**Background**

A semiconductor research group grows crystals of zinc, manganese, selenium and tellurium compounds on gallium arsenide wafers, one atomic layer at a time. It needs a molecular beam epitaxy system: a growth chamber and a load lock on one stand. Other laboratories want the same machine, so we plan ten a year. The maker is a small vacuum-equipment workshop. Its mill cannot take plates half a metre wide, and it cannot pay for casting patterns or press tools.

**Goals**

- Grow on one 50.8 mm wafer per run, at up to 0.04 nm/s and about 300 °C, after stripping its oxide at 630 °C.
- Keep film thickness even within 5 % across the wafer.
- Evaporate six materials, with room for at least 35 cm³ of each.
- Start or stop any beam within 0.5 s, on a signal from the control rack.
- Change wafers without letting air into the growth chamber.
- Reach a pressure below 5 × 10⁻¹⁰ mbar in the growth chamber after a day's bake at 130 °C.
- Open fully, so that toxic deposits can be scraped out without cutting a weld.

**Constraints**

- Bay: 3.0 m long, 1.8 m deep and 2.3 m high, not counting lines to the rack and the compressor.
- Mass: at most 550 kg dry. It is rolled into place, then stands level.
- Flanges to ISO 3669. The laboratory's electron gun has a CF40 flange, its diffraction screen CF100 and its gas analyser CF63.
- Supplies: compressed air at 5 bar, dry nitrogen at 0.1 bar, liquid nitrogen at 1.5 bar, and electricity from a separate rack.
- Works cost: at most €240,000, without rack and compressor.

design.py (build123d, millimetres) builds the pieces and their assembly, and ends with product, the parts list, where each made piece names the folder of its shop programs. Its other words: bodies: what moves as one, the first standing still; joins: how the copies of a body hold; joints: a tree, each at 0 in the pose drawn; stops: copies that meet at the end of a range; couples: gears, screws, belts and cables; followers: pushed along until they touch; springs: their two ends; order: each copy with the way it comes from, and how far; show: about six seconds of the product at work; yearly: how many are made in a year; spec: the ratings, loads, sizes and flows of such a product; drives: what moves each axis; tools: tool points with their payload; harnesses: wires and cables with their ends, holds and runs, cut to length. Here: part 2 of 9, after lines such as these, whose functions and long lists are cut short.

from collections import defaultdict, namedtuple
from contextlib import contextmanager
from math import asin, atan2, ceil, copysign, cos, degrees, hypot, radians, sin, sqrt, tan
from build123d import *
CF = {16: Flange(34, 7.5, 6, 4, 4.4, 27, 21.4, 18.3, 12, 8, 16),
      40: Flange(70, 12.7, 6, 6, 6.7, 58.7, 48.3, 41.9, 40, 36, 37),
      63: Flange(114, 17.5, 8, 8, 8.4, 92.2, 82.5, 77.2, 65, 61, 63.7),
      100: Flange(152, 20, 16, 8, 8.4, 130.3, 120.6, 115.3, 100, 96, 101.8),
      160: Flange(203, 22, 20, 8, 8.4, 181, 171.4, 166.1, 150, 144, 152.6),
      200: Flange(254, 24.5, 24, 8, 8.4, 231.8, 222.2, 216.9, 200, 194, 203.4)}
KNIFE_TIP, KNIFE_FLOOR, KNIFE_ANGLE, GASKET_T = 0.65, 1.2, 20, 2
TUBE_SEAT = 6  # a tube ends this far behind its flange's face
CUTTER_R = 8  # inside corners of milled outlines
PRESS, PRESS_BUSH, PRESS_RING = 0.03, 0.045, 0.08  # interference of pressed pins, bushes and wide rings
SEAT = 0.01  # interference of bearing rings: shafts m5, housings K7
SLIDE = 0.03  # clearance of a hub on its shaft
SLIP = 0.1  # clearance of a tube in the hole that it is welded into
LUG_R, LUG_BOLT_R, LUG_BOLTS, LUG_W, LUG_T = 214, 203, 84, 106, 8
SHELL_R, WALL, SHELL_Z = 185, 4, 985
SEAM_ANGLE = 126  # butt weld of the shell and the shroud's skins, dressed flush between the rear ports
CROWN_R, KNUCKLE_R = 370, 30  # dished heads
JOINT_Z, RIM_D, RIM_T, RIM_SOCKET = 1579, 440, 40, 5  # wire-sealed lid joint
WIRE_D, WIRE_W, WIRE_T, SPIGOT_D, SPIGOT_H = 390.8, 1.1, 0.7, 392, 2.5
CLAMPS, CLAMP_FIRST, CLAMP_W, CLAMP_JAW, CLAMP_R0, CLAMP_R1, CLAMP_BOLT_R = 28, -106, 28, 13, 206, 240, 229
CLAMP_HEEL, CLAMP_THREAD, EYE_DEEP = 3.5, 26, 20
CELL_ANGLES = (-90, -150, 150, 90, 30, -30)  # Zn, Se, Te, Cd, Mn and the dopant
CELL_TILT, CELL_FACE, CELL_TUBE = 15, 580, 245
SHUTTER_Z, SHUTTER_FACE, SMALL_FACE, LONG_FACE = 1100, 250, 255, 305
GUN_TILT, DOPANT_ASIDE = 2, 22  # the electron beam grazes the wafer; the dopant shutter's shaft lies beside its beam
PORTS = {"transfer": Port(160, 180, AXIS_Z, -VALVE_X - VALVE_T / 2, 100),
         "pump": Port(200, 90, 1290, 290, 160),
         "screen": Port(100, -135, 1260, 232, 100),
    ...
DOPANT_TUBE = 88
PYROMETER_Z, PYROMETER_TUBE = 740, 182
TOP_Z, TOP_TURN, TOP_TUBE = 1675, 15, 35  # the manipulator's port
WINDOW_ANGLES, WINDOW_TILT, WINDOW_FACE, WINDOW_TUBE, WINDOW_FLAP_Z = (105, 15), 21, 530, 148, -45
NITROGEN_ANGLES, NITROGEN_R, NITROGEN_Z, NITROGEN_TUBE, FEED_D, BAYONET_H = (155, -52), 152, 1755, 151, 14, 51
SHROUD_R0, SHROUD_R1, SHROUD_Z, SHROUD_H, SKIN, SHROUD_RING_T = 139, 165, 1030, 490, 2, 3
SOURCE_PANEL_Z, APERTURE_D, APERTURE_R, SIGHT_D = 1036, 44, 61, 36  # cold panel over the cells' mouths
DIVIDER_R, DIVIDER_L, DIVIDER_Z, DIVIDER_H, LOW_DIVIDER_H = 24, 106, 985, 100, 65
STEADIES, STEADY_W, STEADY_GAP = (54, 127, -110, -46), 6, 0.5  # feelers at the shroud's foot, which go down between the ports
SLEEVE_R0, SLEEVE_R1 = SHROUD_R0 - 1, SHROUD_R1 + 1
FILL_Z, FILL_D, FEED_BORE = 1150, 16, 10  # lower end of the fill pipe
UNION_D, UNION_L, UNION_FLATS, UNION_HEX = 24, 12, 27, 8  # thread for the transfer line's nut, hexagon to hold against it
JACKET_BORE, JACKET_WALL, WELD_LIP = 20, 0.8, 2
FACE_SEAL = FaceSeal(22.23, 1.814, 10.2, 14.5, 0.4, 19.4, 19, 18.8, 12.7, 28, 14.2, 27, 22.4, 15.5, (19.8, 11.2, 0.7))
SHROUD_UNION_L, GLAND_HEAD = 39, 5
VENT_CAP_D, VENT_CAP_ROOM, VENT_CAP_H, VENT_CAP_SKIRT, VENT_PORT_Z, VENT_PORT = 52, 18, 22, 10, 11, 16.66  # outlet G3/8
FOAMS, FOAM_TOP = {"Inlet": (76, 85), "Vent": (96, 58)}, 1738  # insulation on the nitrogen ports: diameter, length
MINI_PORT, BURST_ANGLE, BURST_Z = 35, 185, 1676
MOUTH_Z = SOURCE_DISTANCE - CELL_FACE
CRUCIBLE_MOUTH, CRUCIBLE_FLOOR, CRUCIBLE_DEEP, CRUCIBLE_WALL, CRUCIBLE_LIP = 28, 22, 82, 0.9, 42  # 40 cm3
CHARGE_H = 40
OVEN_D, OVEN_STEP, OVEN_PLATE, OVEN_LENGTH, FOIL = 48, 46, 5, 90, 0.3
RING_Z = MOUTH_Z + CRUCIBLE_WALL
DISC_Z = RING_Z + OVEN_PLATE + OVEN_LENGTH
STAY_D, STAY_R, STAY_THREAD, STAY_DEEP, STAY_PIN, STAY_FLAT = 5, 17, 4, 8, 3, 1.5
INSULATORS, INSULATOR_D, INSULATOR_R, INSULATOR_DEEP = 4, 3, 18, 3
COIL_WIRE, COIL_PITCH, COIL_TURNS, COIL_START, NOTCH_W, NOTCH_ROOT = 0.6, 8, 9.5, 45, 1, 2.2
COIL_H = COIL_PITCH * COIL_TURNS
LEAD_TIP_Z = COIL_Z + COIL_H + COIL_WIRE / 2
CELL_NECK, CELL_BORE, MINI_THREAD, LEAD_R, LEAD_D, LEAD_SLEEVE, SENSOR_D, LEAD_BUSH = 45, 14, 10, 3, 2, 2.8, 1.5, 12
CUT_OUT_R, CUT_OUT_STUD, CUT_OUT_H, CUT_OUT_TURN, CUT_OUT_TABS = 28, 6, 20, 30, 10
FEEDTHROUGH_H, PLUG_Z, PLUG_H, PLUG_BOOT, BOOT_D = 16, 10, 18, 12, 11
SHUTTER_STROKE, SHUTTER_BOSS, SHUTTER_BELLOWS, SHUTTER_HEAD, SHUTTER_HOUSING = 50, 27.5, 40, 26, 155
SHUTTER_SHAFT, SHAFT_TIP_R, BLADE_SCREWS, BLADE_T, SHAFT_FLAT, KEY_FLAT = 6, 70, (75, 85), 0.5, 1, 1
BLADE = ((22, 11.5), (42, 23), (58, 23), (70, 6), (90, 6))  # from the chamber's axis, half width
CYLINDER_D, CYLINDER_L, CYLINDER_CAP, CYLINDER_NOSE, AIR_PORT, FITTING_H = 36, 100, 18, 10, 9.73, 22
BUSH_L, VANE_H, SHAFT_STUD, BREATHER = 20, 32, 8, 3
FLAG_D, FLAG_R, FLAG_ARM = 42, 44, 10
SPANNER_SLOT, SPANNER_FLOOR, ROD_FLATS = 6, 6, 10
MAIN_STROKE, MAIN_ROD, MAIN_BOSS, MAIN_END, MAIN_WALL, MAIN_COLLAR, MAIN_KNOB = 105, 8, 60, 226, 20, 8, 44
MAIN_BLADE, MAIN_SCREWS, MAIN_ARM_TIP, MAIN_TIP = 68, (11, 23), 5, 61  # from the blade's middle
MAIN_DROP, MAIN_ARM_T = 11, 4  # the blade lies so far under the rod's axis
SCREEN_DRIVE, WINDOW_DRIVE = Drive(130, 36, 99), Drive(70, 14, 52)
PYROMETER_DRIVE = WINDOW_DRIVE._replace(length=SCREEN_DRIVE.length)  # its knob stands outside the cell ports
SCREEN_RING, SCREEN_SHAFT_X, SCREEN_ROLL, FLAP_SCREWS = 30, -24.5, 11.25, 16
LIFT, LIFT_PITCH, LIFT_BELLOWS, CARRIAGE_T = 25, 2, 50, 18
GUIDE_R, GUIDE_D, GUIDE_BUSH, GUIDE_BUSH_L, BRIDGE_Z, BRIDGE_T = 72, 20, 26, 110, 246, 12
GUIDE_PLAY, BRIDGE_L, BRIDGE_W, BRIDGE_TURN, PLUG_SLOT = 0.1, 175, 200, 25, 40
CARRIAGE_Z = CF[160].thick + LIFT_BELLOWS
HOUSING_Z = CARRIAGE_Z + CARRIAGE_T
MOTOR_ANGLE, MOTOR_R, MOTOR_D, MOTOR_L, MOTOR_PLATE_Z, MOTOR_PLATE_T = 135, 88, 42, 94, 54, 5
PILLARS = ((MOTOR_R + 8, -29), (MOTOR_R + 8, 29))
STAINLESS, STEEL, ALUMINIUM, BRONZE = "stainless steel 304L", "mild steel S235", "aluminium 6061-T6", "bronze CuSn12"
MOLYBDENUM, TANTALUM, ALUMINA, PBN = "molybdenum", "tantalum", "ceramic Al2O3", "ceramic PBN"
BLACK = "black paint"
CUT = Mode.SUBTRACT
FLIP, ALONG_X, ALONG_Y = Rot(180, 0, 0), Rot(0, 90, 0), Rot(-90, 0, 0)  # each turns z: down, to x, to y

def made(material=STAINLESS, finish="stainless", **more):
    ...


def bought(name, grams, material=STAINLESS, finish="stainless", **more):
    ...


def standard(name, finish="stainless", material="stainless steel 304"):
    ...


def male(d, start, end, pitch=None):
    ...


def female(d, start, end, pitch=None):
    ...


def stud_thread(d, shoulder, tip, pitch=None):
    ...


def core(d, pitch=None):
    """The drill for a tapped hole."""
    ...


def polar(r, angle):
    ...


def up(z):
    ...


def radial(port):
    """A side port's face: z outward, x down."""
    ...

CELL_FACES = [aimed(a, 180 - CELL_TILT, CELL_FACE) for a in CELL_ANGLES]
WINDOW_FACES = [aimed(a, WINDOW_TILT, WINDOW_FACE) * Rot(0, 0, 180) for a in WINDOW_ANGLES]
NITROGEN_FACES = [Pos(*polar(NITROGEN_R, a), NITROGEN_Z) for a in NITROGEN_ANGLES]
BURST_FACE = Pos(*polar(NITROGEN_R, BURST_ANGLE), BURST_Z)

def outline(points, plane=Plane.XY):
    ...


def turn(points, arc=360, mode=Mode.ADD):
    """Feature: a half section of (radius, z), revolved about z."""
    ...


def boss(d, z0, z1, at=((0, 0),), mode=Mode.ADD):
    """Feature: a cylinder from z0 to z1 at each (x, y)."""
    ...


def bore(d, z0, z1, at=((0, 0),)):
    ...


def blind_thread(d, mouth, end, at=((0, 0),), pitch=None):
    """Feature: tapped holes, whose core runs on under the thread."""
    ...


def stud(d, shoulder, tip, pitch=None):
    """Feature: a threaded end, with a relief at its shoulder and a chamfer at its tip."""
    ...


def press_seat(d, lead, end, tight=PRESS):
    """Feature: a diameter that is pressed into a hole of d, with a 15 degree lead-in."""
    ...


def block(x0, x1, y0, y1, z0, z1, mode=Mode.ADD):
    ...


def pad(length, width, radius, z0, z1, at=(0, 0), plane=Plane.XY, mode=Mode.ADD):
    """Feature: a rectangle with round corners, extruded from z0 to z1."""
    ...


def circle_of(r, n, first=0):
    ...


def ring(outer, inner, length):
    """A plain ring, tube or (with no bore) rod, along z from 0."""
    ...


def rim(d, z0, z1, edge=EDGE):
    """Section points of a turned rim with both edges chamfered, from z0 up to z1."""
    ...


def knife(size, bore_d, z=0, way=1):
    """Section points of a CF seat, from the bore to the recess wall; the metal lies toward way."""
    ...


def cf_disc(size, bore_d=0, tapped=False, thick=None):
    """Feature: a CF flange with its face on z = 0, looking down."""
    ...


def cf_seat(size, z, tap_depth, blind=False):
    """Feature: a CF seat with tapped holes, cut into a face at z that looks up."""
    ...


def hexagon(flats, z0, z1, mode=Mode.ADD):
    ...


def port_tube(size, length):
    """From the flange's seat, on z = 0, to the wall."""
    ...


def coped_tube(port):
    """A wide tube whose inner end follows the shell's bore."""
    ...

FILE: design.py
@made()
def make_dopant_port_tube():
    return port_tube(63, DOPANT_TUBE)


@made()
def make_screen_port_tube():
    return coped_tube(PORTS["screen"])


@made()
def make_transfer_port_tube():
    return coped_tube(PORTS["transfer"])


@made()
def make_pump_port_tube():
    return coped_tube(PORTS["pump"])


@made()
def make_cell_port_tube():
    return port_tube(63, CELL_TUBE)


def flap_tube(length):
    """A window's port, with a hole for the port of its flap."""
    with BuildPart() as part:
        add(port_tube(40, length))
        with Locations(up(-WINDOW_FLAP_Z - TUBE_SEAT) * ALONG_Y):
            bore(CF[16].tube + SLIP, -CF[40].tube, 0)
    return part.part


@made()
def make_pyrometer_port_tube():
    return flap_tube(PYROMETER_TUBE)


@made()
def make_top_port_tube():
    return port_tube(160, TOP_TUBE)


@made()
def make_nitrogen_port_tube():
    return port_tube(40, NITROGEN_TUBE)


@made()
def make_window_port_tube():
    return flap_tube(WINDOW_TUBE)


# ---------------------------------------------------------------- chamber, lid and shroud
@made()
def make_shell():
    with BuildPart() as part:
        add(ring(2 * SHELL_R, 2 * (SHELL_R - WALL), JOINT_Z - RIM_T + RIM_SOCKET - SHELL_Z), rotation=(0, 0, SEAM_ANGLE))
        for port in PORTS.values():
            with Locations(up(-SHELL_Z) * radial(port)):
                bore(CF[port.size].tube + SLIP, -port.face, 0)
    return part.part


@made()
def make_chamber_lug():
    with BuildPart() as part:
        pad(LUG_R, LUG_W, 6, 0, LUG_T, (LUG_R / 2, 0))
        bore(2 * SHELL_R, 0, LUG_T)
        bore(9, 0, LUG_T, [(LUG_BOLT_R, side * LUG_BOLTS / 2) for side in (-1, 1)])
    return part.part


KNUCKLE_AT = SHELL_R - KNUCKLE_R
CROWN_ARC = degrees(asin(KNUCKLE_AT / (CROWN_R - KNUCKLE_R)))
CROWN_DROP = (CROWN_R - KNUCKLE_R) * cos(radians(CROWN_ARC))


def dished_section(way):
    """Half section of a torispherical head, its rim on z = 0 and its crown toward way."""
    with BuildSketch(Plane.XZ, mode=Mode.PRIVATE) as sketch:
        with BuildLine():
            ends = []
            for inset in (0, WALL):
                knuckle = [(KNUCKLE_AT + r, way * z) for r, z in (polar(KNUCKLE_R - inset, a) for a in (0, 45 - CROWN_ARC / 2, 90 - CROWN_ARC))]
                crown = [(r, way * (z - CROWN_DROP)) for z, r in (polar(CROWN_R - inset, a) for a in (CROWN_ARC, CROWN_ARC / 2, 0))]
                ThreePointArc(*knuckle)
                ThreePointArc(*crown)
                ends.append((knuckle[0], crown[2]))
            for outer, inner in zip(*ends):
                Line(outer, inner)
        make_face()
    return sketch.sketch


@made()
def make_bottom_head():
    with BuildPart() as part:
        revolve(dished_section(-1), Axis.Z)
        bore(CF[40].tube + SLIP, -SHELL_R, 0)
        with Locations(*[up(-SHELL_Z) * face for face in CELL_FACES]):
            bore(CF[63].tube + SLIP, MOUTH_Z, 0)
    return part.part


@made()
def make_lid_head():
    with BuildPart() as part:
        revolve(dished_section(1), Axis.Z)
        bore(CF[160].tube + SLIP, 0, SHELL_R)
        with Locations(*[up(-JOINT_Z - RIM_SOCKET) * face for face in (*WINDOW_FACES, *NITROGEN_FACES, BURST_FACE)]):
            bore(CF[40].tube + SLIP, -SHELL_R, 0)
    return part.part


@made()
def make_shell_flange():
    groove, inner = -SPIGOT_H - WIRE_T, SHELL_R - WALL
    with BuildPart() as part:
        turn([(inner, groove), (inner, RIM_SOCKET - RIM_T), (SHELL_R, RIM_SOCKET - RIM_T), (SHELL_R, -RIM_T),
              *rim(RIM_D, -RIM_T, 0), (SPIGOT_D / 2, 0), (SPIGOT_D / 2, groove)])
    return part.part


LID_EYES = circle_of(SHELL_R + 12, 3, 50)  # holes for lifting eyes


@made()
def make_lid_flange():
    spigot, inner = SPIGOT_D / 2 - 0.15, SHELL_R - WALL
    with BuildPart() as part:
        turn([(inner, -SPIGOT_H), (spigot, -SPIGOT_H), (spigot, 0), *rim(RIM_D, 0, RIM_T),
              (SHELL_R, RIM_T), (SHELL_R, RIM_SOCKET), (inner, RIM_SOCKET)])
        blind_thread(10, RIM_T, RIM_T - EYE_DEEP, LID_EYES)
    return part.part


@bought("annealed copper wire seal 391 x 1, as crushed", 9, "copper OFHC", "copper")
def make_wire_seal():
    return ring(WIRE_D + WIRE_W, WIRE_D - WIRE_W, WIRE_T)


CLAMP_THROAT, CLAMP_H = RIM_D / 2 + 0.5 - CLAMP_BOLT_R, RIM_T + CLAMP_JAW


def clamp_half(hole):
    """The bolt's axis is z, the lid joint lies on z = 0. The halves bear on each other's heel, so the bolt is not bent.
    The jaws take 0.4 of its 26 kN, which makes 240 N on each mm of the wire."""
    nose, back, gap = CLAMP_R0 - CLAMP_BOLT_R, CLAMP_R1 - CLAMP_BOLT_R, 1.5
    with BuildPart() as part:
        extrude(outline([(CLAMP_THROAT, gap), (back - gap - CLAMP_HEEL, 0), (back - gap, 0), (back, gap), (back, CLAMP_H - 2), (back - 2, CLAMP_H),
                         (nose + 5, CLAMP_H), (nose, CLAMP_H - 5), (nose, RIM_T), (CLAMP_THROAT, RIM_T)], Plane.XZ), CLAMP_W / 2, both=True)
        fillet(part.edges().sort_by_distance((CLAMP_THROAT, 0, RIM_T))[0], 1)
        bore(hole, 0, CLAMP_H)
    return part.part


@made()
def make_upper_clamp():
    return clamp_half(10.5)


@made()
def make_lower_clamp():
    with BuildPart() as part:
        add(clamp_half(10))
        bore(10.5, CLAMP_THREAD, CLAMP_H)
    return part.part


def shroud_skin(outer_r):
    with BuildPart() as part:
        add(ring(2 * outer_r, 2 * (outer_r - SKIN), SHROUD_H), rotation=(0, 0, SEAM_ANGLE))
        for port in PORTS.values():
            if port.sleeve:
                with Locations(up(-SHROUD_Z) * radial(port)):
                    bore(CF[port.sleeve].tube + SLIP, -port.face, 0)
    return part.part


@made()
def make_shroud_outer_skin():
    return shroud_skin(SHROUD_R1)


@made()
def make_shroud_inner_skin():
    return shroud_skin(SHROUD_R0 + SKIN)


@made()
def make_shroud_floor():
    """Its feelers are dressed to the shell's bore, and keep the shroud's foot within 1 of the axis when it is cold."""
    reach = SHELL_R - WALL - STEADY_GAP - NITROGEN_R
    with BuildPart() as part:
        with BuildSketch():
            Circle(SHROUD_R1)
            Circle(SHROUD_R0, mode=CUT)
            with Locations(*[Rot(0, 0, a) * Pos(NITROGEN_R + reach / 2, 0) for a in STEADIES]):
                SlotOverall(reach, STEADY_W)
        extrude(amount=SHROUD_RING_T)
    return part.part


@made()
def make_shroud_roof():
    with BuildPart() as part:
        add(ring(2 * SHROUD_R1, 2 * SHROUD_R0, SHROUD_RING_T))
        bore(FILL_D + SLIP, 0, SHROUD_RING_T, [polar(NITROGEN_R, a) for a in NITROGEN_ANGLES])
    return part.part


def shroud_sleeve(size, aside=0):
    """Runs along z through both skins; the chamber's axis runs along x."""
    with BuildPart() as part:
        add(port_tube(size, SHELL_R))
        with Locations(Pos(0, -aside, 0) * ALONG_X):
            boss(2 * SLEEVE_R1, -SHELL_R, SHELL_R, mode=Mode.INTERSECT)
            bore(2 * SLEEVE_R0, -SHELL_R, SHELL_R)
    return part.part


@made()
def make_shroud_sleeve_40():
    return shroud_sleeve(40)


@made()
def make_shroud_sleeve_63():
    return shroud_sleeve(63)


@made()
def make_shroud_sleeve_100():
    return shroud_sleeve(100)


@made()
def make_shroud_sleeve_160():
    return shroud_sleeve(160)


@made()
def make_dopant_sleeve():
    return shroud_sleeve(63, DOPANT_ASIDE)


DIVIDERS = [Rot(0, 0, a + 180 / len(CELL_ANGLES)) * Pos(DIVIDER_R + DIVIDER_L / 2, 0, 0) for a in CELL_ANGLES]


@made()
def make_source_panel():
    """Welded all round into the shroud, which cools it and its dividers. The pyrometer looks through its middle."""
    with BuildPart() as part:
        add(ring(2 * (SHROUD_R0 - SLIP), SIGHT_D, SHROUD_RING_T))
        bore(APERTURE_D, 0, SHROUD_RING_T, [polar(APERTURE_R, a) for a in CELL_ANGLES])
        with Locations(*DIVIDERS):
            Box(DIVIDER_L + 2 * SLIP, SKIN + 2 * SLIP, 2 * SHROUD_RING_T, mode=CUT)
    return part.part


def divider(height):
    """Stands between two cells, and keeps the heat and vapour of each from the other."""
    with BuildPart() as part:
        pad(DIVIDER_L, height, 3, 0, SKIN, (0, height / 2))
    return part.part


@made()
def make_cell_divider():
    return divider(DIVIDER_H)


@made()
def make_low_cell_divider():
    """The dopant's blade swings down over it."""
    return divider(LOW_DIVIDER_H)


SHROUD_UNION_Z = SHROUD_Z + SHROUD_H + SHROUD_UNION_L
GLAND_Z = SHROUD_UNION_Z + FACE_SEAL.gasket[2]
FEED_GLAND = "face seal gland and nut 1/2, tube 12.7, 28 long"


def bead(way):
    """Section points of a face seal's end from its bore outward, the bead's top on z = 0; the metal lies toward way."""
    r, land = FACE_SEAL.bead / 2, way * FACE_SEAL.proud
    return [(FACE_SEAL.bore / 2, land), (r - 0.6, land), (r - 0.2, 0), (r + 0.2, 0), (r + 0.6, land)]


@bought("face seal male weld body 1/2, tube 16", 66, "stainless steel 316L", threads=[male(FACE_SEAL.thread, -FACE_SEAL.male, -5, FACE_SEAL.pitch)])
def make_shroud_union():
    s = FACE_SEAL
    with BuildPart() as part:
        turn([*bead(-1), (s.nose / 2, -s.proud), (s.nose / 2, -s.male), (s.bore / 2, -s.male)])
        boss(s.thread, -s.male, -5)
        hexagon(24, -s.male - UNION_HEX, -s.male)
        boss(FILL_D, -SHROUD_UNION_L, -s.male)
        bore(s.bore, -SHROUD_UNION_L, 0)
    return part.part


@bought("metal seal gasket 1/2 face seal", 1.3, "nickel alloy 200", "nickel")
def make_face_seal_gasket():
    return ring(*FACE_SEAL.gasket)


@bought(FEED_GLAND, 16, "stainless steel 316L")
def make_feed_gland():
    s = FACE_SEAL
    with BuildPart() as part:
        turn([*bead(1), (s.head / 2, s.proud), (s.head / 2, GLAND_HEAD), (s.tube / 2, GLAND_HEAD), (s.tube / 2, s.gland), (s.bore / 2, s.gland)])
    return part.part


@bought(FEED_GLAND, 46, "stainless steel 316", "silver", threads=[female(FACE_SEAL.thread, -FACE_SEAL.mouth, -1, FACE_SEAL.pitch)])
def make_feed_nut():
    """Drawn 1/8 turn past finger tight, under the lifted lid. Undone, it passes up through the port and its gasket."""
    s = FACE_SEAL
    with BuildPart() as part:
        hexagon(s.flats, -s.mouth, s.nut - s.mouth)
        bore(s.thread, -s.mouth, GLAND_HEAD)
        bore(s.back, 0, s.nut)
        with Locations(up(0.5) * ALONG_Y):
            bore(1.6, -s.flats, s.flats)  # vents, and for the leak test
    return part.part


@made("stainless steel 316L")
def make_feed_pipe():
    """Its bore passes the gas of 15 l/h at 11 m/s."""
    return ring(FEED_D, FEED_BORE, NITROGEN_Z + BAYONET_H - GLAND_Z - FACE_SEAL.gland)


@made()
def make_fill_pipe():
    """Dips between the skins, so the liquid enters far below the vent."""
    return ring(FILL_D, FILL_D - 3, SHROUD_Z + SHROUD_H - FILL_Z)


UNION_TOP, UNION_WASHER_T = BAYONET_H - WELD_LIP, 1.5
UNION_SHOULDER = UNION_TOP - UNION_L
JACKET_H = UNION_SHOULDER - 4
VENT_OUTLET, RELIEF_PORT = [Rot(0, 0, a) * Pos(VENT_CAP_D / 2 - 2, 0, VENT_PORT_Z) * ALONG_X for a in (0, 90)]
VENT_CAP_WALL = (VENT_CAP_D - VENT_CAP_ROOM) / 2 - 2


@made(threads=[stud_thread(UNION_D, UNION_SHOULDER, UNION_TOP, 1.5)])
def make_nitrogen_flange():
    """A thin vacuum jacket lets 9 W into the cold pipe. The union seals at 30 N m, which a spanner on the hexagon takes; the jacket bears 51."""
    with BuildPart() as part:
        cf_disc(40)
        boss(JACKET_BORE + 2 * JACKET_WALL, CF[40].thick, JACKET_H)
        hexagon(UNION_FLATS, UNION_SHOULDER - UNION_HEX, UNION_SHOULDER)
        stud(UNION_D, UNION_SHOULDER, UNION_TOP, 1.5)
        boss(FEED_D + 3, UNION_TOP, BAYONET_H)
        bore(FEED_D + SLIP, 0, BAYONET_H)
        bore(JACKET_BORE, 0, JACKET_H)
    return part.part


@bought("copper sealing washer 18 x 22 x 1.5, annealed", 1.7, "copper OFHC", "copper")
def make_union_washer():
    return ring(22, 18, UNION_WASHER_T)


@made(threads=[female(UNION_D, -VENT_CAP_SKIRT, -UNION_WASHER_T, 1.5),
               *[female(d, tuple(p.position), tuple((p * up(-VENT_CAP_WALL)).position)) for d, p in ((VENT_PORT, VENT_OUTLET), (AIR_PORT, RELIEF_PORT))]])
def make_vent_cap():
    """Screws on the vent's union, and takes the vent line and the shroud's relief valve."""
    with BuildPart() as part:
        turn([(0, -VENT_CAP_SKIRT), *rim(VENT_CAP_D, -VENT_CAP_SKIRT, VENT_CAP_H), (0, VENT_CAP_H)])
        bore(UNION_D, -VENT_CAP_SKIRT, -UNION_WASHER_T)
        bore(core(UNION_D, 1.5), -VENT_CAP_SKIRT, 0)
        bore(VENT_CAP_ROOM, 0, VENT_CAP_H - 2)
        for d, port in ((VENT_PORT, VENT_OUTLET), (AIR_PORT, RELIEF_PORT)):
            with Locations(port):
                bore(d, 4 - VENT_CAP_D / 2, 0)
                bore(20, 0, 2)  # spot face
    return part.part


@bought("cryogenic relief valve G1/8, opens at 2 bar", 45, "brass", "brass", threads=[male(AIR_PORT, -8, 0)])
def make_relief_valve():
    length = 34
    with BuildPart() as part:
        hexagon(16, 0, 8)
        turn([(0, 8), *rim(15, 8, length), (0, length)])
        boss(AIR_PORT, -8, 0)
        bore(5, -8, 6)
        bore(9, 10, length)
    return part.part


def foam_sleeve(d, length):
    """Slit down one side and closed by its own band; it comes off for a bake."""
    with BuildPart() as part:
        turn([(CF[40].tube / 2, -length), *rim(d, -length, 0, 3), (CF[40].tube / 2, 0)], 359)
    return part.part


@standard("foam pipe insulation 40 x 18, 85 long, slit, with hook-and-loop band", "grey plastic", "foam")
def make_inlet_insulation():
    return foam_sleeve(*FOAMS["Inlet"])


@standard("foam pipe insulation 40 x 28, 58 long, slit, with hook-and-loop band", "black rubber", "foam")
def make_vent_insulation():
    return foam_sleeve(*FOAMS["Vent"])


# ---------------------------------------------------------------- effusion cells
STAYS = circle_of(STAY_R, 3, 15)
INSULATOR_PLACES = circle_of(INSULATOR_R, INSULATORS)
STAY_SHOULDER = KNIFE_FLOOR - DISC_Z
STAY_L, STAY_TAP = STAY_SHOULDER + STAY_DEEP, STAY_DEEP + 1
INSULATOR_L = OVEN_LENGTH + 2 * INSULATOR_DEEP
INSULATOR_HOLE, INSULATOR_PLAY = INSULATOR_D + 0.25, 0.5


@made(threads=[female(STAY_THREAD, (x, y, KNIFE_FLOOR), (x, y, KNIFE_FLOOR + STAY_TAP)) for x, y in STAYS])
def make_cell_flange():
    with BuildPart() as part:
        cf_disc(63)
        boss(CF[16].od + 2, CF[63].thick, CELL_NECK)
        cf_seat(16, CELL_NECK, MINI_THREAD, blind=True)
        bore(CELL_BORE, 0, CELL_NECK)
        blind_thread(STAY_THREAD, KNIFE_FLOOR, KNIFE_FLOOR + STAY_TAP, STAYS)
        blind_thread(4, CF[63].thick, CF[63].thick - CUT_OUT_STUD - 1, [(CUT_OUT_R, 0)])
    return part.part


@made(TANTALUM, "steel", threads=[stud_thread(STAY_THREAD, STAY_SHOULDER, STAY_L)])
def make_cell_stay():
    with BuildPart() as part:
        boss(STAY_PIN - 0.05, 0, OVEN_PLATE)
        boss(STAY_D, OVEN_PLATE, STAY_SHOULDER)
        stud(STAY_THREAD, STAY_SHOULDER, STAY_L)
        block(STAY_FLAT, STAY_D, -STAY_D, STAY_D, STAY_SHOULDER - STAY_DEEP, STAY_L, CUT)  # vents the blind hole
    return part.part


def oven_plate(hole, inner, outer):
    """Feature: an end plate of the oven, with a step for each wrap of foil."""
    boss(OVEN_STEP, inner, outer)
    boss(OVEN_D, OVEN_PLATE / 2, outer)
    bore(hole, inner, outer)


@made(TANTALUM, "steel")
def make_cell_disc():
    with BuildPart() as part:
        oven_plate(LEAD_BUSH, 0, OVEN_PLATE)
        bore(STAY_PIN, 0, OVEN_PLATE, STAYS)
        bore(INSULATOR_HOLE, 0, INSULATOR_DEEP, INSULATOR_PLACES)
    return part.part


@made(TANTALUM, "steel")
def make_cell_ring():
    with BuildPart() as part:
        oven_plate(CRUCIBLE_MOUTH + 2 * CRUCIBLE_WALL + 0.2, OVEN_PLATE, 0)
        bore(INSULATOR_HOLE, OVEN_PLATE - INSULATOR_DEEP - INSULATOR_PLAY, OVEN_PLATE, INSULATOR_PLACES)
    return part.part


@made(ALUMINA, "white")
def make_cell_insulator():
    """Notched at half the coil's pitch; every second rod stands the other way up, so the notches follow the helix."""
    first = COIL_PITCH * (90 - COIL_START) / 360 - COIL_H / 2
    notches = [first + k * COIL_PITCH / 2 for k in range(round(2 * COIL_TURNS))]
    notch = [(INSULATOR_D / 2, -NOTCH_W / 2), (NOTCH_ROOT / 2, -NOTCH_W / 2), (NOTCH_ROOT / 2, NOTCH_W / 2), (INSULATOR_D / 2, NOTCH_W / 2)]
    with BuildPart() as part:
        turn([(0, -INSULATOR_L / 2), (INSULATOR_D / 2, -INSULATOR_L / 2), *[(r, z + dz) for z in notches for r, dz in notch],
              (INSULATOR_D / 2, INSULATOR_L / 2), (0, INSULATOR_L / 2)])
    return part.part


def conductor_holes(z0, z1, play):
    bore(LEAD_D + play, z0, z1, circle_of(LEAD_R, 2))
    bore(SENSOR_D + play, z0, z1)


@made(ALUMINA, "white")
def make_lead_bush():
    with BuildPart() as part:
        boss(LEAD_BUSH - 0.2, 0, OVEN_PLATE)
        boss(16, -2, 0)
        conductor_holes(-2, OVEN_PLATE, 0.2)
    return part.part


@standard("tantalum heater wire 0.6, wound, 30 V 300 W", "steel", TANTALUM)
def make_cell_coil():
    """1.3 m of wire, 3 ohms when hot, in the insulators' notches; one leg returns outside it, and both end on the leads' tips."""
    r, first = INSULATOR_R + (NOTCH_ROOT + COIL_WIRE) / 2, COIL_START
    legs = [[(*polar(r, first), 0), (*polar(r + 1.8, first), 0), (*polar(r + 1.8, first), COIL_H), (LEAD_R, 0, COIL_H)],
            [(*polar(r, first + 360 * COIL_TURNS), COIL_H), (-LEAD_R, 0, COIL_H)]]
    with BuildPart() as part:
        with BuildLine(mode=Mode.PRIVATE):
            path = Helix(COIL_PITCH, COIL_H, r).rotate(Axis.Z, first)
        with BuildSketch(Plane(path @ 0, z_dir=path % 0)):
            Circle(COIL_WIRE / 2)
        sweep(path=path, is_frenet=True)
        for leg in legs:
            with Locations(*leg[:-1]):
                Box(*[1.2 * COIL_WIRE] * 3, rotation=(0, 0, first))  # the wire's bends
            for a, b in zip(map(Vector, leg), map(Vector, leg[1:])):
                with Locations(Plane(a, z_dir=b - a).location):
                    boss(COIL_WIRE, 0, (b - a).length)
    return part.part


@made(TANTALUM, "steel")
def make_cell_liner():
    return ring(OVEN_STEP + 2 * FOIL, OVEN_STEP, OVEN_LENGTH + OVEN_PLATE)


@made(TANTALUM, "steel")
def make_cell_shield():
    return ring(OVEN_D + 2 * FOIL, OVEN_D, OVEN_LENGTH + 2 * OVEN_PLATE)


@made(PBN, "white")
def make_crucible():
    mouth, floor, wall = CRUCIBLE_MOUTH / 2, CRUCIBLE_FLOOR / 2, CRUCIBLE_WALL
    with BuildPart() as part:
        turn([(mouth, 0), (CRUCIBLE_LIP / 2, 0), (CRUCIBLE_LIP / 2, wall), (mouth + wall, wall),
              (floor + wall, CRUCIBLE_DEEP + wall), (0, CRUCIBLE_DEEP + wall), (0, CRUCIBLE_DEEP), (floor, CRUCIBLE_DEEP)])
        for z, radius in ((CRUCIBLE_DEEP, 2), (CRUCIBLE_DEEP + wall, 2 + wall)):
            fillet(part.edges().filter_by(GeomType.CIRCLE).filter_by_position(Axis.Z, z - 0.01, z + 0.01), radius)
    return part.part


@bought("source charge, 6N pure, 16 cm3: Zn, Se, Te, Cd, Mn or the dopant", 100, "evaporant", "steel", prop=True)
def make_charge():
    with BuildPart() as part:
        turn([(0, 0), (CRUCIBLE_FLOOR / 2 - 2, 0), (CRUCIBLE_FLOOR / 2, -2), (CRUCIBLE_FLOOR / 2 + 1, -CHARGE_H), (0, -CHARGE_H)])
    return part.part


CUT_OUT_FACE = up(CUT_OUT_H - 6) * Rot(0, 0, -CUT_OUT_TURN)


@bought("bimetal thermal cut-out, stud M4, ceramic body, tabs 6.3, opens at 180 C, hand reset, 48 V 15 A", 9, "brass", "nickel",
        threads=[male(4, -CUT_OUT_STUD, 0)])
def make_thermal_cutout():
    with BuildPart() as part:
        boss(4, -CUT_OUT_STUD, 0)
        hexagon(16, 0, 5)
        boss(15, 5, CUT_OUT_FACE.position.Z)
        boss(4, 5, CUT_OUT_H)
        with Locations(*[CUT_OUT_FACE * Pos(x, y) for x, y in circle_of(CUT_OUT_TABS / 2, 2, 90)]):
            block(-3.15, 3.15, -0.4, 0.4, 0, 8)  # tabs 6.3 x 0.8 to IEC 61210
    return part.part


FEEDTHROUGH = "power and duplex thermocouple feedthrough CF16, 2 x 15 A, conductors to length"

@bought(FEEDTHROUGH, 50, threads=[male(16, PLUG_Z, FEEDTHROUGH_H, 1)])
def make_feedthrough():
    with BuildPart() as part:
        cf_disc(16)
        boss(16, CF[16].thick, FEEDTHROUGH_H)
        conductor_holes(0, FEEDTHROUGH_H, 0)
    return part.part


def conductors(lead, sensor):
    """Two power leads and a sheathed thermocouple, which reach so far from the feedthrough's face."""
    with BuildPart() as part:
        boss(LEAD_D, -lead, FEEDTHROUGH_H + 6, circle_of(LEAD_R, 2))
        boss(SENSOR_D, -sensor, FEEDTHROUGH_H + 6)
    return part.part


@bought(FEEDTHROUGH, 24, MOLYBDENUM, "steel")
def make_cell_conductors():
    return conductors(CELL_NECK - LEAD_TIP_Z, CELL_NECK - RING_Z - CRUCIBLE_DEEP)


HEATER_PLUG = "power and duplex thermocouple plug, ring M16, 6-pole M17 insert of PEEK for 200 C, 15 A, with cable clamp"
PLUG_THREAD = [female(16, 0, FEEDTHROUGH_H - PLUG_Z, 1)]
STRAIGHT_OUTLET, ANGLED_OUTLET = up(PLUG_H + PLUG_BOOT), up(PLUG_H - 7) * Rot(0, 105, 0) * up(2 * PLUG_BOOT)


def heater_plug(outlet):
    with BuildPart() as part:
        turn([(0, 0), *rim(19, 0, PLUG_H, 0.5), (0, PLUG_H)])
        with Locations(outlet):
            boss(BOOT_D, -PLUG_H, 0)
        bore(16, 0, FEEDTHROUGH_H - PLUG_Z)
        conductor_holes(0, PLUG_H - 5, 0)
    return part.part


@bought(HEATER_PLUG, 25, "aluminium", "aluminium", threads=PLUG_THREAD)
def make_heater_plug():
    return heater_plug(STRAIGHT_OUTLET)


@bought(f"angled {HEATER_PLUG}", 28, "aluminium", "aluminium", threads=PLUG_THREAD)
def make_angled_heater_plug():
    return heater_plug(ANGLED_OUTLET)


# ---------------------------------------------------------------- shutters
HEAD_Z = SHUTTER_BOSS + SHUTTER_BELLOWS
SHAFT_L = SHUTTER_FACE - SHAFT_TIP_R + HEAD_Z + SHAFT_STUD
BLADE_SEAT = BLADE[-1][0] - SHAFT_TIP_R + 1
HOUSING_FLOOR = SHUTTER_HOUSING - CYLINDER_NOSE
SPANNER_Z = HEAD_Z + SHUTTER_HEAD
BLADE_HOLES = [r - SHAFT_TIP_R for r in BLADE_SCREWS]


def blade_seat(tip, length, holes):
    """Feature: a flat toward -x on a shaft's end, with M3 holes so far from the tip."""
    block(-10, -SHAFT_FLAT, -10, 10, tip, tip + length, CUT)
    with Locations(*[up(tip + z) * ALONG_X for z in holes]):
        bore(3, -5, 5)


def blade_threads(tip, holes):
    return [female(3, (-SHAFT_FLAT, 0, tip + z), (SHUTTER_SHAFT / 2, 0, tip + z)) for z in holes]


@made(threads=[stud_thread(32, CF[63].thick, SHUTTER_BOSS, 1.5)])
def make_shutter_flange():
    with BuildPart() as part:
        cf_disc(63)
        stud(32, CF[63].thick, SHUTTER_BOSS, 1.5)
        bore(8, 0, SHUTTER_BOSS)
        bore(10, 0, KNIFE_FLOOR + BUSH_L)
    return part.part


def flatted_bush(outside, shaft):
    """Its D-shaped bore runs on the shaft's flat and keeps the blade level; the bellows is pumped through the slot."""
    flat = KEY_FLAT - shaft / 2 - 0.05
    with BuildPart() as part:
        press_seat(outside, BUSH_L, 0)
        with BuildSketch():
            Circle(shaft / 2 + 0.05)
            split(bisect_by=Plane.YZ.offset(flat))
            with Locations((flat, 0)):
                Rectangle(3, 1.5)
        extrude(amount=BUSH_L, mode=CUT)
    return part.part


@made(BRONZE, "bronze")
def make_shutter_bush():
    return flatted_bush(10, SHUTTER_SHAFT)


@made(MOLYBDENUM, "steel", threads=[stud_thread(5, SHAFT_L - SHAFT_STUD, SHAFT_L)])
def make_shutter_shaft():
    with BuildPart() as part:
        boss(SHUTTER_SHAFT, 0, SHAFT_L - SHAFT_STUD)
        stud(5, SHAFT_L - SHAFT_STUD, SHAFT_L)
        block(-5, KEY_FLAT - SHUTTER_SHAFT / 2, -5, 5, 0, SHAFT_L, CUT)  # over the thread, it vents the head's blind hole
        blade_seat(0, BLADE_SEAT, BLADE_HOLES)
    return part.part


@made(threads=[female(5, 0, SHAFT_STUD + 1), female(8, SHUTTER_HEAD - 8, SHUTTER_HEAD)])
def make_shutter_head():
    with BuildPart() as part:
        boss(22, 0, SHUTTER_HEAD)
        blind_thread(5, 0, SHAFT_STUD + 1)
        blind_thread(8, SHUTTER_HEAD, SHUTTER_HEAD - 8)
    return part.part


@made("stainless steel 316L")
def make_shutter_bellows():
    return ring(22, 9, SHUTTER_BELLOWS)


@made(ALUMINIUM, BLACK, threads=[female(32, CF[63].thick, SHUTTER_BOSS + 2, 1.5), female(22, HOUSING_FLOOR, SHUTTER_HOUSING, 1.5)])
def make_shutter_housing():
    with BuildPart() as part:
        turn([(11, CF[63].thick), *rim(40, CF[63].thick, SHUTTER_HOUSING), (11, SHUTTER_HOUSING)])
        bore(core(32, 1.5), 0, HOUSING_FLOOR)
        bore(32, 0, SHUTTER_BOSS + 2)
        block(SPANNER_FLOOR, 20, -20, 20, SPANNER_Z, SPANNER_Z + SPANNER_SLOT, CUT)
    return part.part


@made(TANTALUM, "steel")
def make_shutter_blade():
    with BuildPart() as part:
        extrude(outline([*BLADE, *[(r, -half) for r, half in BLADE[::-1]]]), BLADE_T)
        bore(3.4, 0, BLADE_T, [(r, 0) for r in BLADE_SCREWS])
    return part.part


@made(TANTALUM, "steel")
def make_dopant_blade():
    """A flag beside its shaft. Open, it hangs 3 clear of its own beam and of the next."""
    beam, (first, last) = (FLAG_R, -DOPANT_ASIDE), [(r, 0) for r in BLADE_SCREWS]
    with BuildPart() as part:
        with BuildSketch():
            with Locations(beam):
                Circle(FLAG_D / 2)
            for end in (beam, last):
                SlotCenterPoint((Vector(first) + Vector(end)) / 2, end, FLAG_ARM)
        extrude(amount=BLADE_T)
        bore(3.4, 0, BLADE_T, [first, last])
    return part.part


AIR_CYLINDER = "round air cylinder 32 x 50, nose mount, magnetic piston, 400 N at 5 bar"
CYLINDER_PORTS = (CYLINDER_CAP / 2, CYLINDER_L - CYLINDER_CAP / 2)
ROD_SHOULDER = HEAD_Z + SHUTTER_HEAD - SHUTTER_HOUSING


@bought(AIR_CYLINDER, 230, finish="aluminium", threads=[male(22, -CYLINDER_NOSE, 0, 1.5),
        *[female(AIR_PORT, (CYLINDER_D / 2, 0, z), (CYLINDER_D / 2 - 7, 0, z)) for z in CYLINDER_PORTS]])
def make_cylinder_barrel():
    with BuildPart() as part:
        turn([(0, 0), *rim(CYLINDER_D, 0, CYLINDER_CAP), *rim(CYLINDER_D, CYLINDER_L - CYLINDER_CAP, CYLINDER_L), (0, CYLINDER_L)])
        boss(22, -CYLINDER_NOSE, CYLINDER_L + 8)
        bore(32, CYLINDER_CAP, CYLINDER_L - CYLINDER_CAP)
        bore(12.1, -CYLINDER_NOSE, CYLINDER_CAP)
        with Locations(*[up(z) * ALONG_X for z in CYLINDER_PORTS]):
            bore(AIR_PORT, CYLINDER_D / 2 - 7, CYLINDER_D)
        bore(2, *CYLINDER_PORTS, [(CYLINDER_D / 2 - 6.5, 0)])
    return part.part


@bought(AIR_CYLINDER, 95, finish="chrome", threads=[male(8, ROD_SHOULDER - 7, ROD_SHOULDER)])
def make_cylinder_rod():
    with BuildPart() as part:
        boss(31.9, CYLINDER_CAP, CYLINDER_L - CYLINDER_CAP - SHUTTER_STROKE)
        boss(12, ROD_SHOULDER, CYLINDER_CAP)
        boss(8, ROD_SHOULDER - 7, ROD_SHOULDER)
        for side in (-1, 1):
            block(-6, 6, side * ROD_FLATS / 2, side * 6, ROD_SHOULDER, ROD_SHOULDER + SPANNER_SLOT, CUT)
    return part.part


@bought("air hose fitting G1/8 for 6 mm tube", 10, "brass", "nickel", threads=[male(AIR_PORT, -5, 0)])
def make_air_fitting():
    with BuildPart() as part:
        hexagon(13, 0, 8)
        boss(12, 8, FITTING_H)
        boss(AIR_PORT, -5, 0)
        bore(4, -5, FITTING_H)
    return part.part


VANE_DRIVE = "magnetic rotary actuator CF63, air vane, 90 deg, 0.5 N m at 5 bar"
VANE_TIP = SHAFT_TIP_R - PORTS["dopant shutter"].face
VANE_PORTS = [Rot(0, 0, a) * Pos(42, 0, VANE_H - 7) * ALONG_X for a in (45, 90)]


@bought(VANE_DRIVE, 1500)
def make_vane_actuator_case():
    with BuildPart() as part:
        cf_disc(63)
        turn([(0, CF[63].thick), (36, CF[63].thick), *rim(72, 0, VANE_H, 2)[2:], (0, VANE_H)])
        with Locations(*VANE_PORTS):
            boss(9, -15, 0)
        bore(SHUTTER_SHAFT + 0.1, 0, CF[63].thick)
        bore(40.2, CF[63].thick, VANE_H - 4)
    return part.part


@bought(VANE_DRIVE, 130, threads=blade_threads(VANE_TIP, BLADE_HOLES))
def make_vane_actuator_shaft():
    with BuildPart() as part:
        boss(SHUTTER_SHAFT, VANE_TIP, VANE_H - 5)
        boss(40, CF[63].thick + 0.05, VANE_H - 4.05)
        blade_seat(VANE_TIP, BLADE_SEAT, BLADE_HOLES)
    return part.part


MAIN_TIP_Z = MAIN_STROKE + MAIN_TIP - LONG_FACE
MAIN_KNOB_Z = MAIN_END + MAIN_STROKE
MAIN_COLLAR_Z = MAIN_END - MAIN_WALL - MAIN_COLLAR
MAIN_FLAT_Z, MAIN_STUD = MAIN_STROKE + BUSH_L + 5, 14


@made(threads=[stud_thread(28, MAIN_BOSS - 10, MAIN_BOSS, 1)])
def make_main_shutter_flange():
    with BuildPart() as part:
        cf_disc(40)
        boss(34, CF[40].thick, MAIN_BOSS - 10)
        stud(28, MAIN_BOSS - 10, MAIN_BOSS, 1)
        bore(10, 0, MAIN_BOSS)
        bore(12, 0, KNIFE_FLOOR + BUSH_L)
    return part.part


@made(BRONZE, "bronze")
def make_main_shutter_bush():
    return flatted_bush(12, MAIN_ROD)


@made("nickel alloy 625", threads=[stud_thread(6, MAIN_KNOB_Z, MAIN_KNOB_Z + MAIN_STUD)])
def make_main_shutter_rod():
    """Pulled out, it bears a knock of 100 N on its knob at 250 MPa; it lies beside the electron beam, so it must not be magnetic."""
    with BuildPart() as part:
        boss(MAIN_ROD, MAIN_TIP_Z, MAIN_KNOB_Z)
        stud(6, MAIN_KNOB_Z, MAIN_KNOB_Z + MAIN_STUD)
        block(-5, KEY_FLAT - MAIN_ROD / 2, -5, 5, MAIN_TIP_Z, MAIN_FLAT_Z, CUT)
    return part.part


@made()
def make_main_shutter_arm():
    """Cranked down, so that the stage at its lower stop stays 2 over the shut blade's screws. It passes the port; the blade,
    which no CF40 port would pass, is unscrewed and lifted out through the manipulator's port before the lid comes off."""
    knee, under, top = MAIN_TIP - MAIN_ROD, -MAIN_ARM_T, MAIN_DROP + MAIN_ROD / 2
    with BuildPart() as part:
        extrude(outline([(MAIN_ARM_TIP, 0), (MAIN_ARM_TIP, under), (MAIN_TIP, under), (MAIN_TIP, top), (knee, top), (knee, 0)], Plane.XZ),
                MAIN_ROD / 2, both=True)
        fillet(part.edges().sort_by_distance((knee, 0, 0))[0], 2)
        bore(3, under, 0, [(x, 0) for x in MAIN_SCREWS])
    return part.part


@made()
def make_main_shutter_collar():
    return ring(24, MAIN_ROD + SLIP, MAIN_COLLAR)


@made("stainless steel 316L")
def make_main_shutter_bellows():
    return ring(24, 11, MAIN_COLLAR_Z - MAIN_BOSS)


@made(ALUMINIUM, BLACK, threads=[female(28, MAIN_BOSS - 10, MAIN_BOSS + 2, 1)])
def make_main_shutter_housing():
    with BuildPart() as part:
        turn([(0, MAIN_BOSS - 10), *rim(34, MAIN_BOSS - 10, MAIN_END), (0, MAIN_END)])
        bore(MAIN_ROD + 2 * SLIP, 0, MAIN_END)
        bore(25, 0, MAIN_END - MAIN_WALL)
        blind_thread(28, 0, MAIN_BOSS + 2, pitch=1)
        with Locations(up(MAIN_END - MAIN_WALL / 2) * ALONG_Y):
            bore(5, 0, 20)
    return part.part


@made(ALUMINIUM, BLACK, threads=[female(6, 0, MAIN_STUD + 2)])
def make_main_shutter_knob():
    with BuildPart() as part:
        turn([(0, 0), *rim(22, 0, MAIN_KNOB, 2), (0, MAIN_KNOB)])
        blind_thread(6, 0, MAIN_STUD + 2)
    return part.part


@made(MOLYBDENUM, "steel")
def make_main_shutter_blade():
    with BuildPart() as part:
        boss(MAIN_BLADE, 0, BLADE_T)
        bore(3.4, 0, BLADE_T, [(x, 0) for x in MAIN_SCREWS])
    return part.part


@bought("knurled thumb screw M5 x 16", 10, threads=[male(5, 0, 16)])
def make_thumb_screw():
    with BuildPart() as part:
        boss(5, 0, 16)
        boss(18, 16, 21)
    return part.part


# ---------------------------------------------------------------- windows and their flaps
VIEWS = {40: 34, 63: 64, 100: 104}


def viewport(size):
    with BuildPart() as part:
        cf_disc(size, VIEWS[size] - 3)
        bore(VIEWS[size], CF[size].thick - 8, CF[size].thick)
    return part.part


def pane(size):
    with BuildPart() as part:
        boss(VIEWS[size], CF[size].thick - 8, CF[size].thick - 2)
    return part.part


@bought("zero-length window CF40, clear view 31", 250)
def make_viewport_cf40():
    return viewport(40)


@bought("zero-length window CF40, clear view 31", 12, "glass", "clear")
def make_pane_cf40():
    return pane(40)


@bought("zero-length window CF63, clear view 61", 880)
def make_viewport_cf63():
    return viewport(63)


@bought("zero-length window CF63, clear view 61", 43, "glass", "clear")
def make_pane_cf63():
    return pane(63)


@bought("RHEED phosphor screen CF100, view 101", 1380)
def make_viewport_cf100():
    return viewport(100)


@bought("RHEED phosphor screen CF100, view 101", 115, "glass", "#eee4d2 paint")
def make_pane_cf100():
    return pane(100)


@made()
def make_screen_ring():
    with BuildPart() as part:
        cf_disc(100, CF[100].tube, thick=SCREEN_RING)
        turn([*knife(100, 0, SCREEN_RING, -1), (0, SCREEN_RING)], mode=CUT)
        with Locations(Pos(SCREEN_SHAFT_X, 0, SCREEN_RING / 2) * ALONG_Y):
            bore(CF[16].bore, 0, SCREEN_DRIVE.face)
            bore(CF[16].tube + SLIP, SCREEN_DRIVE.face - MINI_PORT, SCREEN_DRIVE.face)
    return part.part


DRIVE_KNOB = 26


def flap_seat(drive):
    """The shaft's tip, and the screws' distances from it."""
    return -drive.face - drive.past, [drive.past + side * FLAP_SCREWS / 2 for side in (-1, 1)]


def drive_case(drive):
    end = drive.length - DRIVE_KNOB
    with BuildPart() as part:
        cf_disc(16)
        boss(19, CF[16].thick, 30)
        boss(24, 30, end)
        bore(SHUTTER_SHAFT + 0.1, 0, end)
        bore(14.2, 14, 26)
        turn([(6, end - 4), (10, end - 4), (10, end), (6, end)], 120, CUT)  # the stop's slot
    return part.part


def drive_shaft(drive):
    end, (tip, holes) = drive.length - DRIVE_KNOB, flap_seat(drive)
    with BuildPart() as part:
        turn([(0, end), *rim(24, end, drive.length, 1.5), (0, drive.length)])
        boss(SHUTTER_SHAFT, tip, end)
        boss(14, 14, 26)
        turn([(6.5, end - 3), (9.5, end - 3), (9.5, end), (6.5, end)], 30)
        blade_seat(tip, 2 * drive.past + 4, holes)
    return part.part


LONG_DRIVE, SHORT_DRIVE = [f"magnetic rotary actuator CF16 x {d.length}, hand knob with friction brake, 90 deg" for d in (SCREEN_DRIVE, WINDOW_DRIVE)]


@bought(LONG_DRIVE, 260)
def make_screen_drive_case():
    return drive_case(SCREEN_DRIVE)


@bought(LONG_DRIVE, 110, threads=blade_threads(*flap_seat(SCREEN_DRIVE)))
def make_screen_drive_shaft():
    return drive_shaft(SCREEN_DRIVE)


@bought(SHORT_DRIVE, 120)
def make_window_drive_case():
    return drive_case(WINDOW_DRIVE)


@bought(SHORT_DRIVE, 80, threads=blade_threads(*flap_seat(WINDOW_DRIVE)))
def make_window_drive_shaft():
    return drive_shaft(WINDOW_DRIVE)


PYROMETER_ACTUATOR = LONG_DRIVE + ", short shaft"


@bought(PYROMETER_ACTUATOR, 260)
def make_pyrometer_drive_case():
    return drive_case(PYROMETER_DRIVE)


@bought(PYROMETER_ACTUATOR, 95, threads=blade_threads(*flap_seat(PYROMETER_DRIVE)))
def make_pyrometer_drive_shaft():
    return drive_shaft(PYROMETER_DRIVE)


@made()
def make_screen_flap():
    diameter, width, lip = 92, 76, 7
    with BuildPart() as part:
        boss(diameter, 0, BLADE_T, [(0, SCREEN_SHAFT_X)])
        block(-width / 2, width / 2, -diameter, lip, 0, BLADE_T, Mode.INTERSECT)
        bore(3.4, 0, BLADE_T, circle_of(FLAP_SCREWS / 2, 2))
    return part.part


@made()
def make_window_flap():
    with BuildPart() as part:
        boss(CF[40].bore - 4, 0, BLADE_T)
        bore(3.4, 0, BLADE_T, circle_of(FLAP_SCREWS / 2, 2))
    return part.part


# ---------------------------------------------------------------- manipulator: lift
GUIDES = circle_of(GUIDE_R, 2, 90)
LIFT_SCREW = [(-GUIDE_R, 0)]
BASE_T = CF[160].thick
SLEEVE_FLOOR, GUIDE_SLEEVE_L = 3, BRIDGE_Z - CARRIAGE_Z - GUIDE_BUSH_L
GUIDE_L = BRIDGE_Z - SLEEVE_FLOOR - BASE_T
BEARING_W, BEARING_D, JOURNAL, BEARING_EYE = 14, 30, 10, 25  # bearing 3200 of both lead screws, and the hole beside its outer ring
BEARING_SUNK = 8  # the rest of it stands in its cap
BEARING_PROUD = BEARING_W - BEARING_SUNK
SCREW_D, SCREW_FLAT, SCREW_FLAT_L, SCREW_STUD = 12, 4.5, 6, 9
COVER_D, COVER_T, COVER_HOLES = 56, BEARING_PROUD + 3, circle_of(21, 3)
WHEEL_H, WHEEL_SCREW_Z, WHEEL_THREAD_R, WHEEL_KEY_WAY, WHEEL_D, WHEEL_NECK = 26, 16, 13, 8, 104, 5
BRIDGE_TOP = BRIDGE_Z + BRIDGE_T
WHEEL_Z = BRIDGE_TOP + BEARING_PROUD
LIFT_BORE, LIFT_NUT_D, FOOT_BUSH, FOOT_BUSH_L, GUIDE_STUD, GUIDE_TAP, PLUG_WAY = 50, 18, 12, 10, 13, 14, 30
TOMMY_D, TOMMY_Z = 6, 15
GUIDE_COLLAR, GUIDE_SUNK, GUIDE_TOP_TAP, BRIDGE_HOLE = 23, 2, 18, 10.5


def screw_head(shoulder, hub_h, flat_z, side):
    """Feature: a lead screw's upper end: bearing seat, hub seat with a flat toward side of x, and stud for the dome nut."""
    hub = shoulder + BEARING_W
    boss(JOURNAL + SEAT, shoulder, hub)
    boss(JOURNAL - SLIDE, hub, hub + hub_h - 4)
    stud(JOURNAL, hub + hub_h - 4, hub + hub_h + SCREW_STUD)
    block(side * SCREW_FLAT, side * JOURNAL, -JOURNAL, JOURNAL, hub + flat_z - SCREW_FLAT_L / 2, hub + flat_z + SCREW_FLAT_L / 2, CUT)


def head_thread(hub_top):
    return stud_thread(JOURNAL, hub_top - 4, hub_top + SCREW_STUD)


@made(threads=[female(10, (x, y, BASE_T - GUIDE_SUNK), (x, y, BASE_T - GUIDE_TAP)) for x, y in GUIDES])
def make_manipulator_flange():
    with BuildPart() as part:
        cf_disc(160, LIFT_BORE)
        blind_thread(10, BASE_T, BASE_T - GUIDE_TAP, GUIDES)
        bore(GUIDE_COLLAR, BASE_T - GUIDE_SUNK, BASE_T, GUIDES)  # these locate the rods
        bore(FOOT_BUSH, BASE_T - FOOT_BUSH_L, BASE_T, LIFT_SCREW)
    return part.part


@bought("sintered bronze bush 8 x 12 x 10", 4, "sintered bronze", "bronze")
def make_foot_bush():
    return ring(FOOT_BUSH + PRESS, 8, FOOT_BUSH_L)


@made("stainless steel 316L")
def make_lift_bellows():
    return ring(80, 51, LIFT_BELLOWS)


@made()
def make_lift_carriage():
    ear, arm_w, arm_l = 38, 76, MOTOR_R + 18
    with BuildPart() as part:
        with BuildSketch():
            Circle(CF[63].od / 2)
            SlotCenterToCenter(2 * GUIDE_R, ear, rotation=90)
            with Locations((-GUIDE_R / 2, 0)):
                SlotCenterToCenter(GUIDE_R, ear)
            with Locations(polar(arm_l / 2, MOTOR_ANGLE)):
                RectangleRounded(arm_l, arm_w, 8, rotation=MOTOR_ANGLE)
            offset(amount=CUTTER_R)
            offset(amount=-CUTTER_R)
        extrude(amount=CARRIAGE_T)
        cf_seat(63, CARRIAGE_T, CARRIAGE_T)
        bore(LIFT_BORE, 0, CARRIAGE_T)
        bore(GUIDE_BUSH, 0, CARRIAGE_T, GUIDES)
        bore(LIFT_NUT_D, 0, CARRIAGE_T, LIFT_SCREW)
        with Locations(Rot(0, 0, MOTOR_ANGLE)):
            bore(6, 0, CARRIAGE_T, PILLARS)
    return part.part


@made(BRONZE, "bronze")
def make_guide_bush():
    """Half as long again as the lift screw stands off, so the carriage cannot cock; greased. Pressing takes 0.04 of its play."""
    with BuildPart() as part:
        press_seat(GUIDE_BUSH, 0, CARRIAGE_T, PRESS_BUSH)
        boss(GUIDE_D + 5, CARRIAGE_T, GUIDE_BUSH_L)
        bore(GUIDE_D, 0, GUIDE_BUSH_L)
    return part.part


@made(threads=[stud_thread(10, -GUIDE_SUNK, -GUIDE_STUD), female(10, GUIDE_L - GUIDE_TOP_TAP, GUIDE_L)])
def make_guide_rod():
    with BuildPart() as part:
        stud(10, -GUIDE_SUNK, -GUIDE_STUD)
        boss(GUIDE_COLLAR - SLIDE, -GUIDE_SUNK, LIFT_BELLOWS - LIFT)  # the lift's lower stop
        turn([(0, 0), *rim(GUIDE_D - GUIDE_PLAY, 0, GUIDE_L), (0, GUIDE_L)])
        blind_thread(10, GUIDE_L, GUIDE_L - GUIDE_TOP_TAP)
        with Locations(up(TOMMY_Z) * ALONG_X):
            bore(TOMMY_D, -GUIDE_D, GUIDE_D)  # for the bar that tightens it
    return part.part


@made()
def make_guide_sleeve():
    """The lift's upper stop; its floor is clamped between rod and bridge."""
    with BuildPart() as part:
        add(ring(GUIDE_D + 5, BRIDGE_HOLE, GUIDE_SLEEVE_L))
        bore(GUIDE_D, 0, GUIDE_SLEEVE_L - SLEEVE_FLOOR)
    return part.part


@made(BRONZE, "bronze", threads=[female(SCREW_D, -5, CARRIAGE_T, LIFT_PITCH)])
def make_lift_nut():
    with BuildPart() as part:
        press_seat(LIFT_NUT_D, CARRIAGE_T, 0)
        boss(24, -5, 0)  # takes the vacuum's pull on the bellows, 340 N
        bore(SCREW_D, -5, CARRIAGE_T)
    return part.part


@made("stainless steel 303", threads=[male(SCREW_D, BASE_T + 8, HOUSING_Z + 15, LIFT_PITCH), head_thread(WHEEL_Z + WHEEL_H)])
def make_lift_screw():
    with BuildPart() as part:
        boss(8 - GUIDE_PLAY, BASE_T - 9, BASE_T + 8)
        boss(SCREW_D, BASE_T + 8, WHEEL_Z - BEARING_W)  # Tr12x2
        screw_head(WHEEL_Z - BEARING_W, WHEEL_H, WHEEL_SCREW_Z, 1)
    return part.part
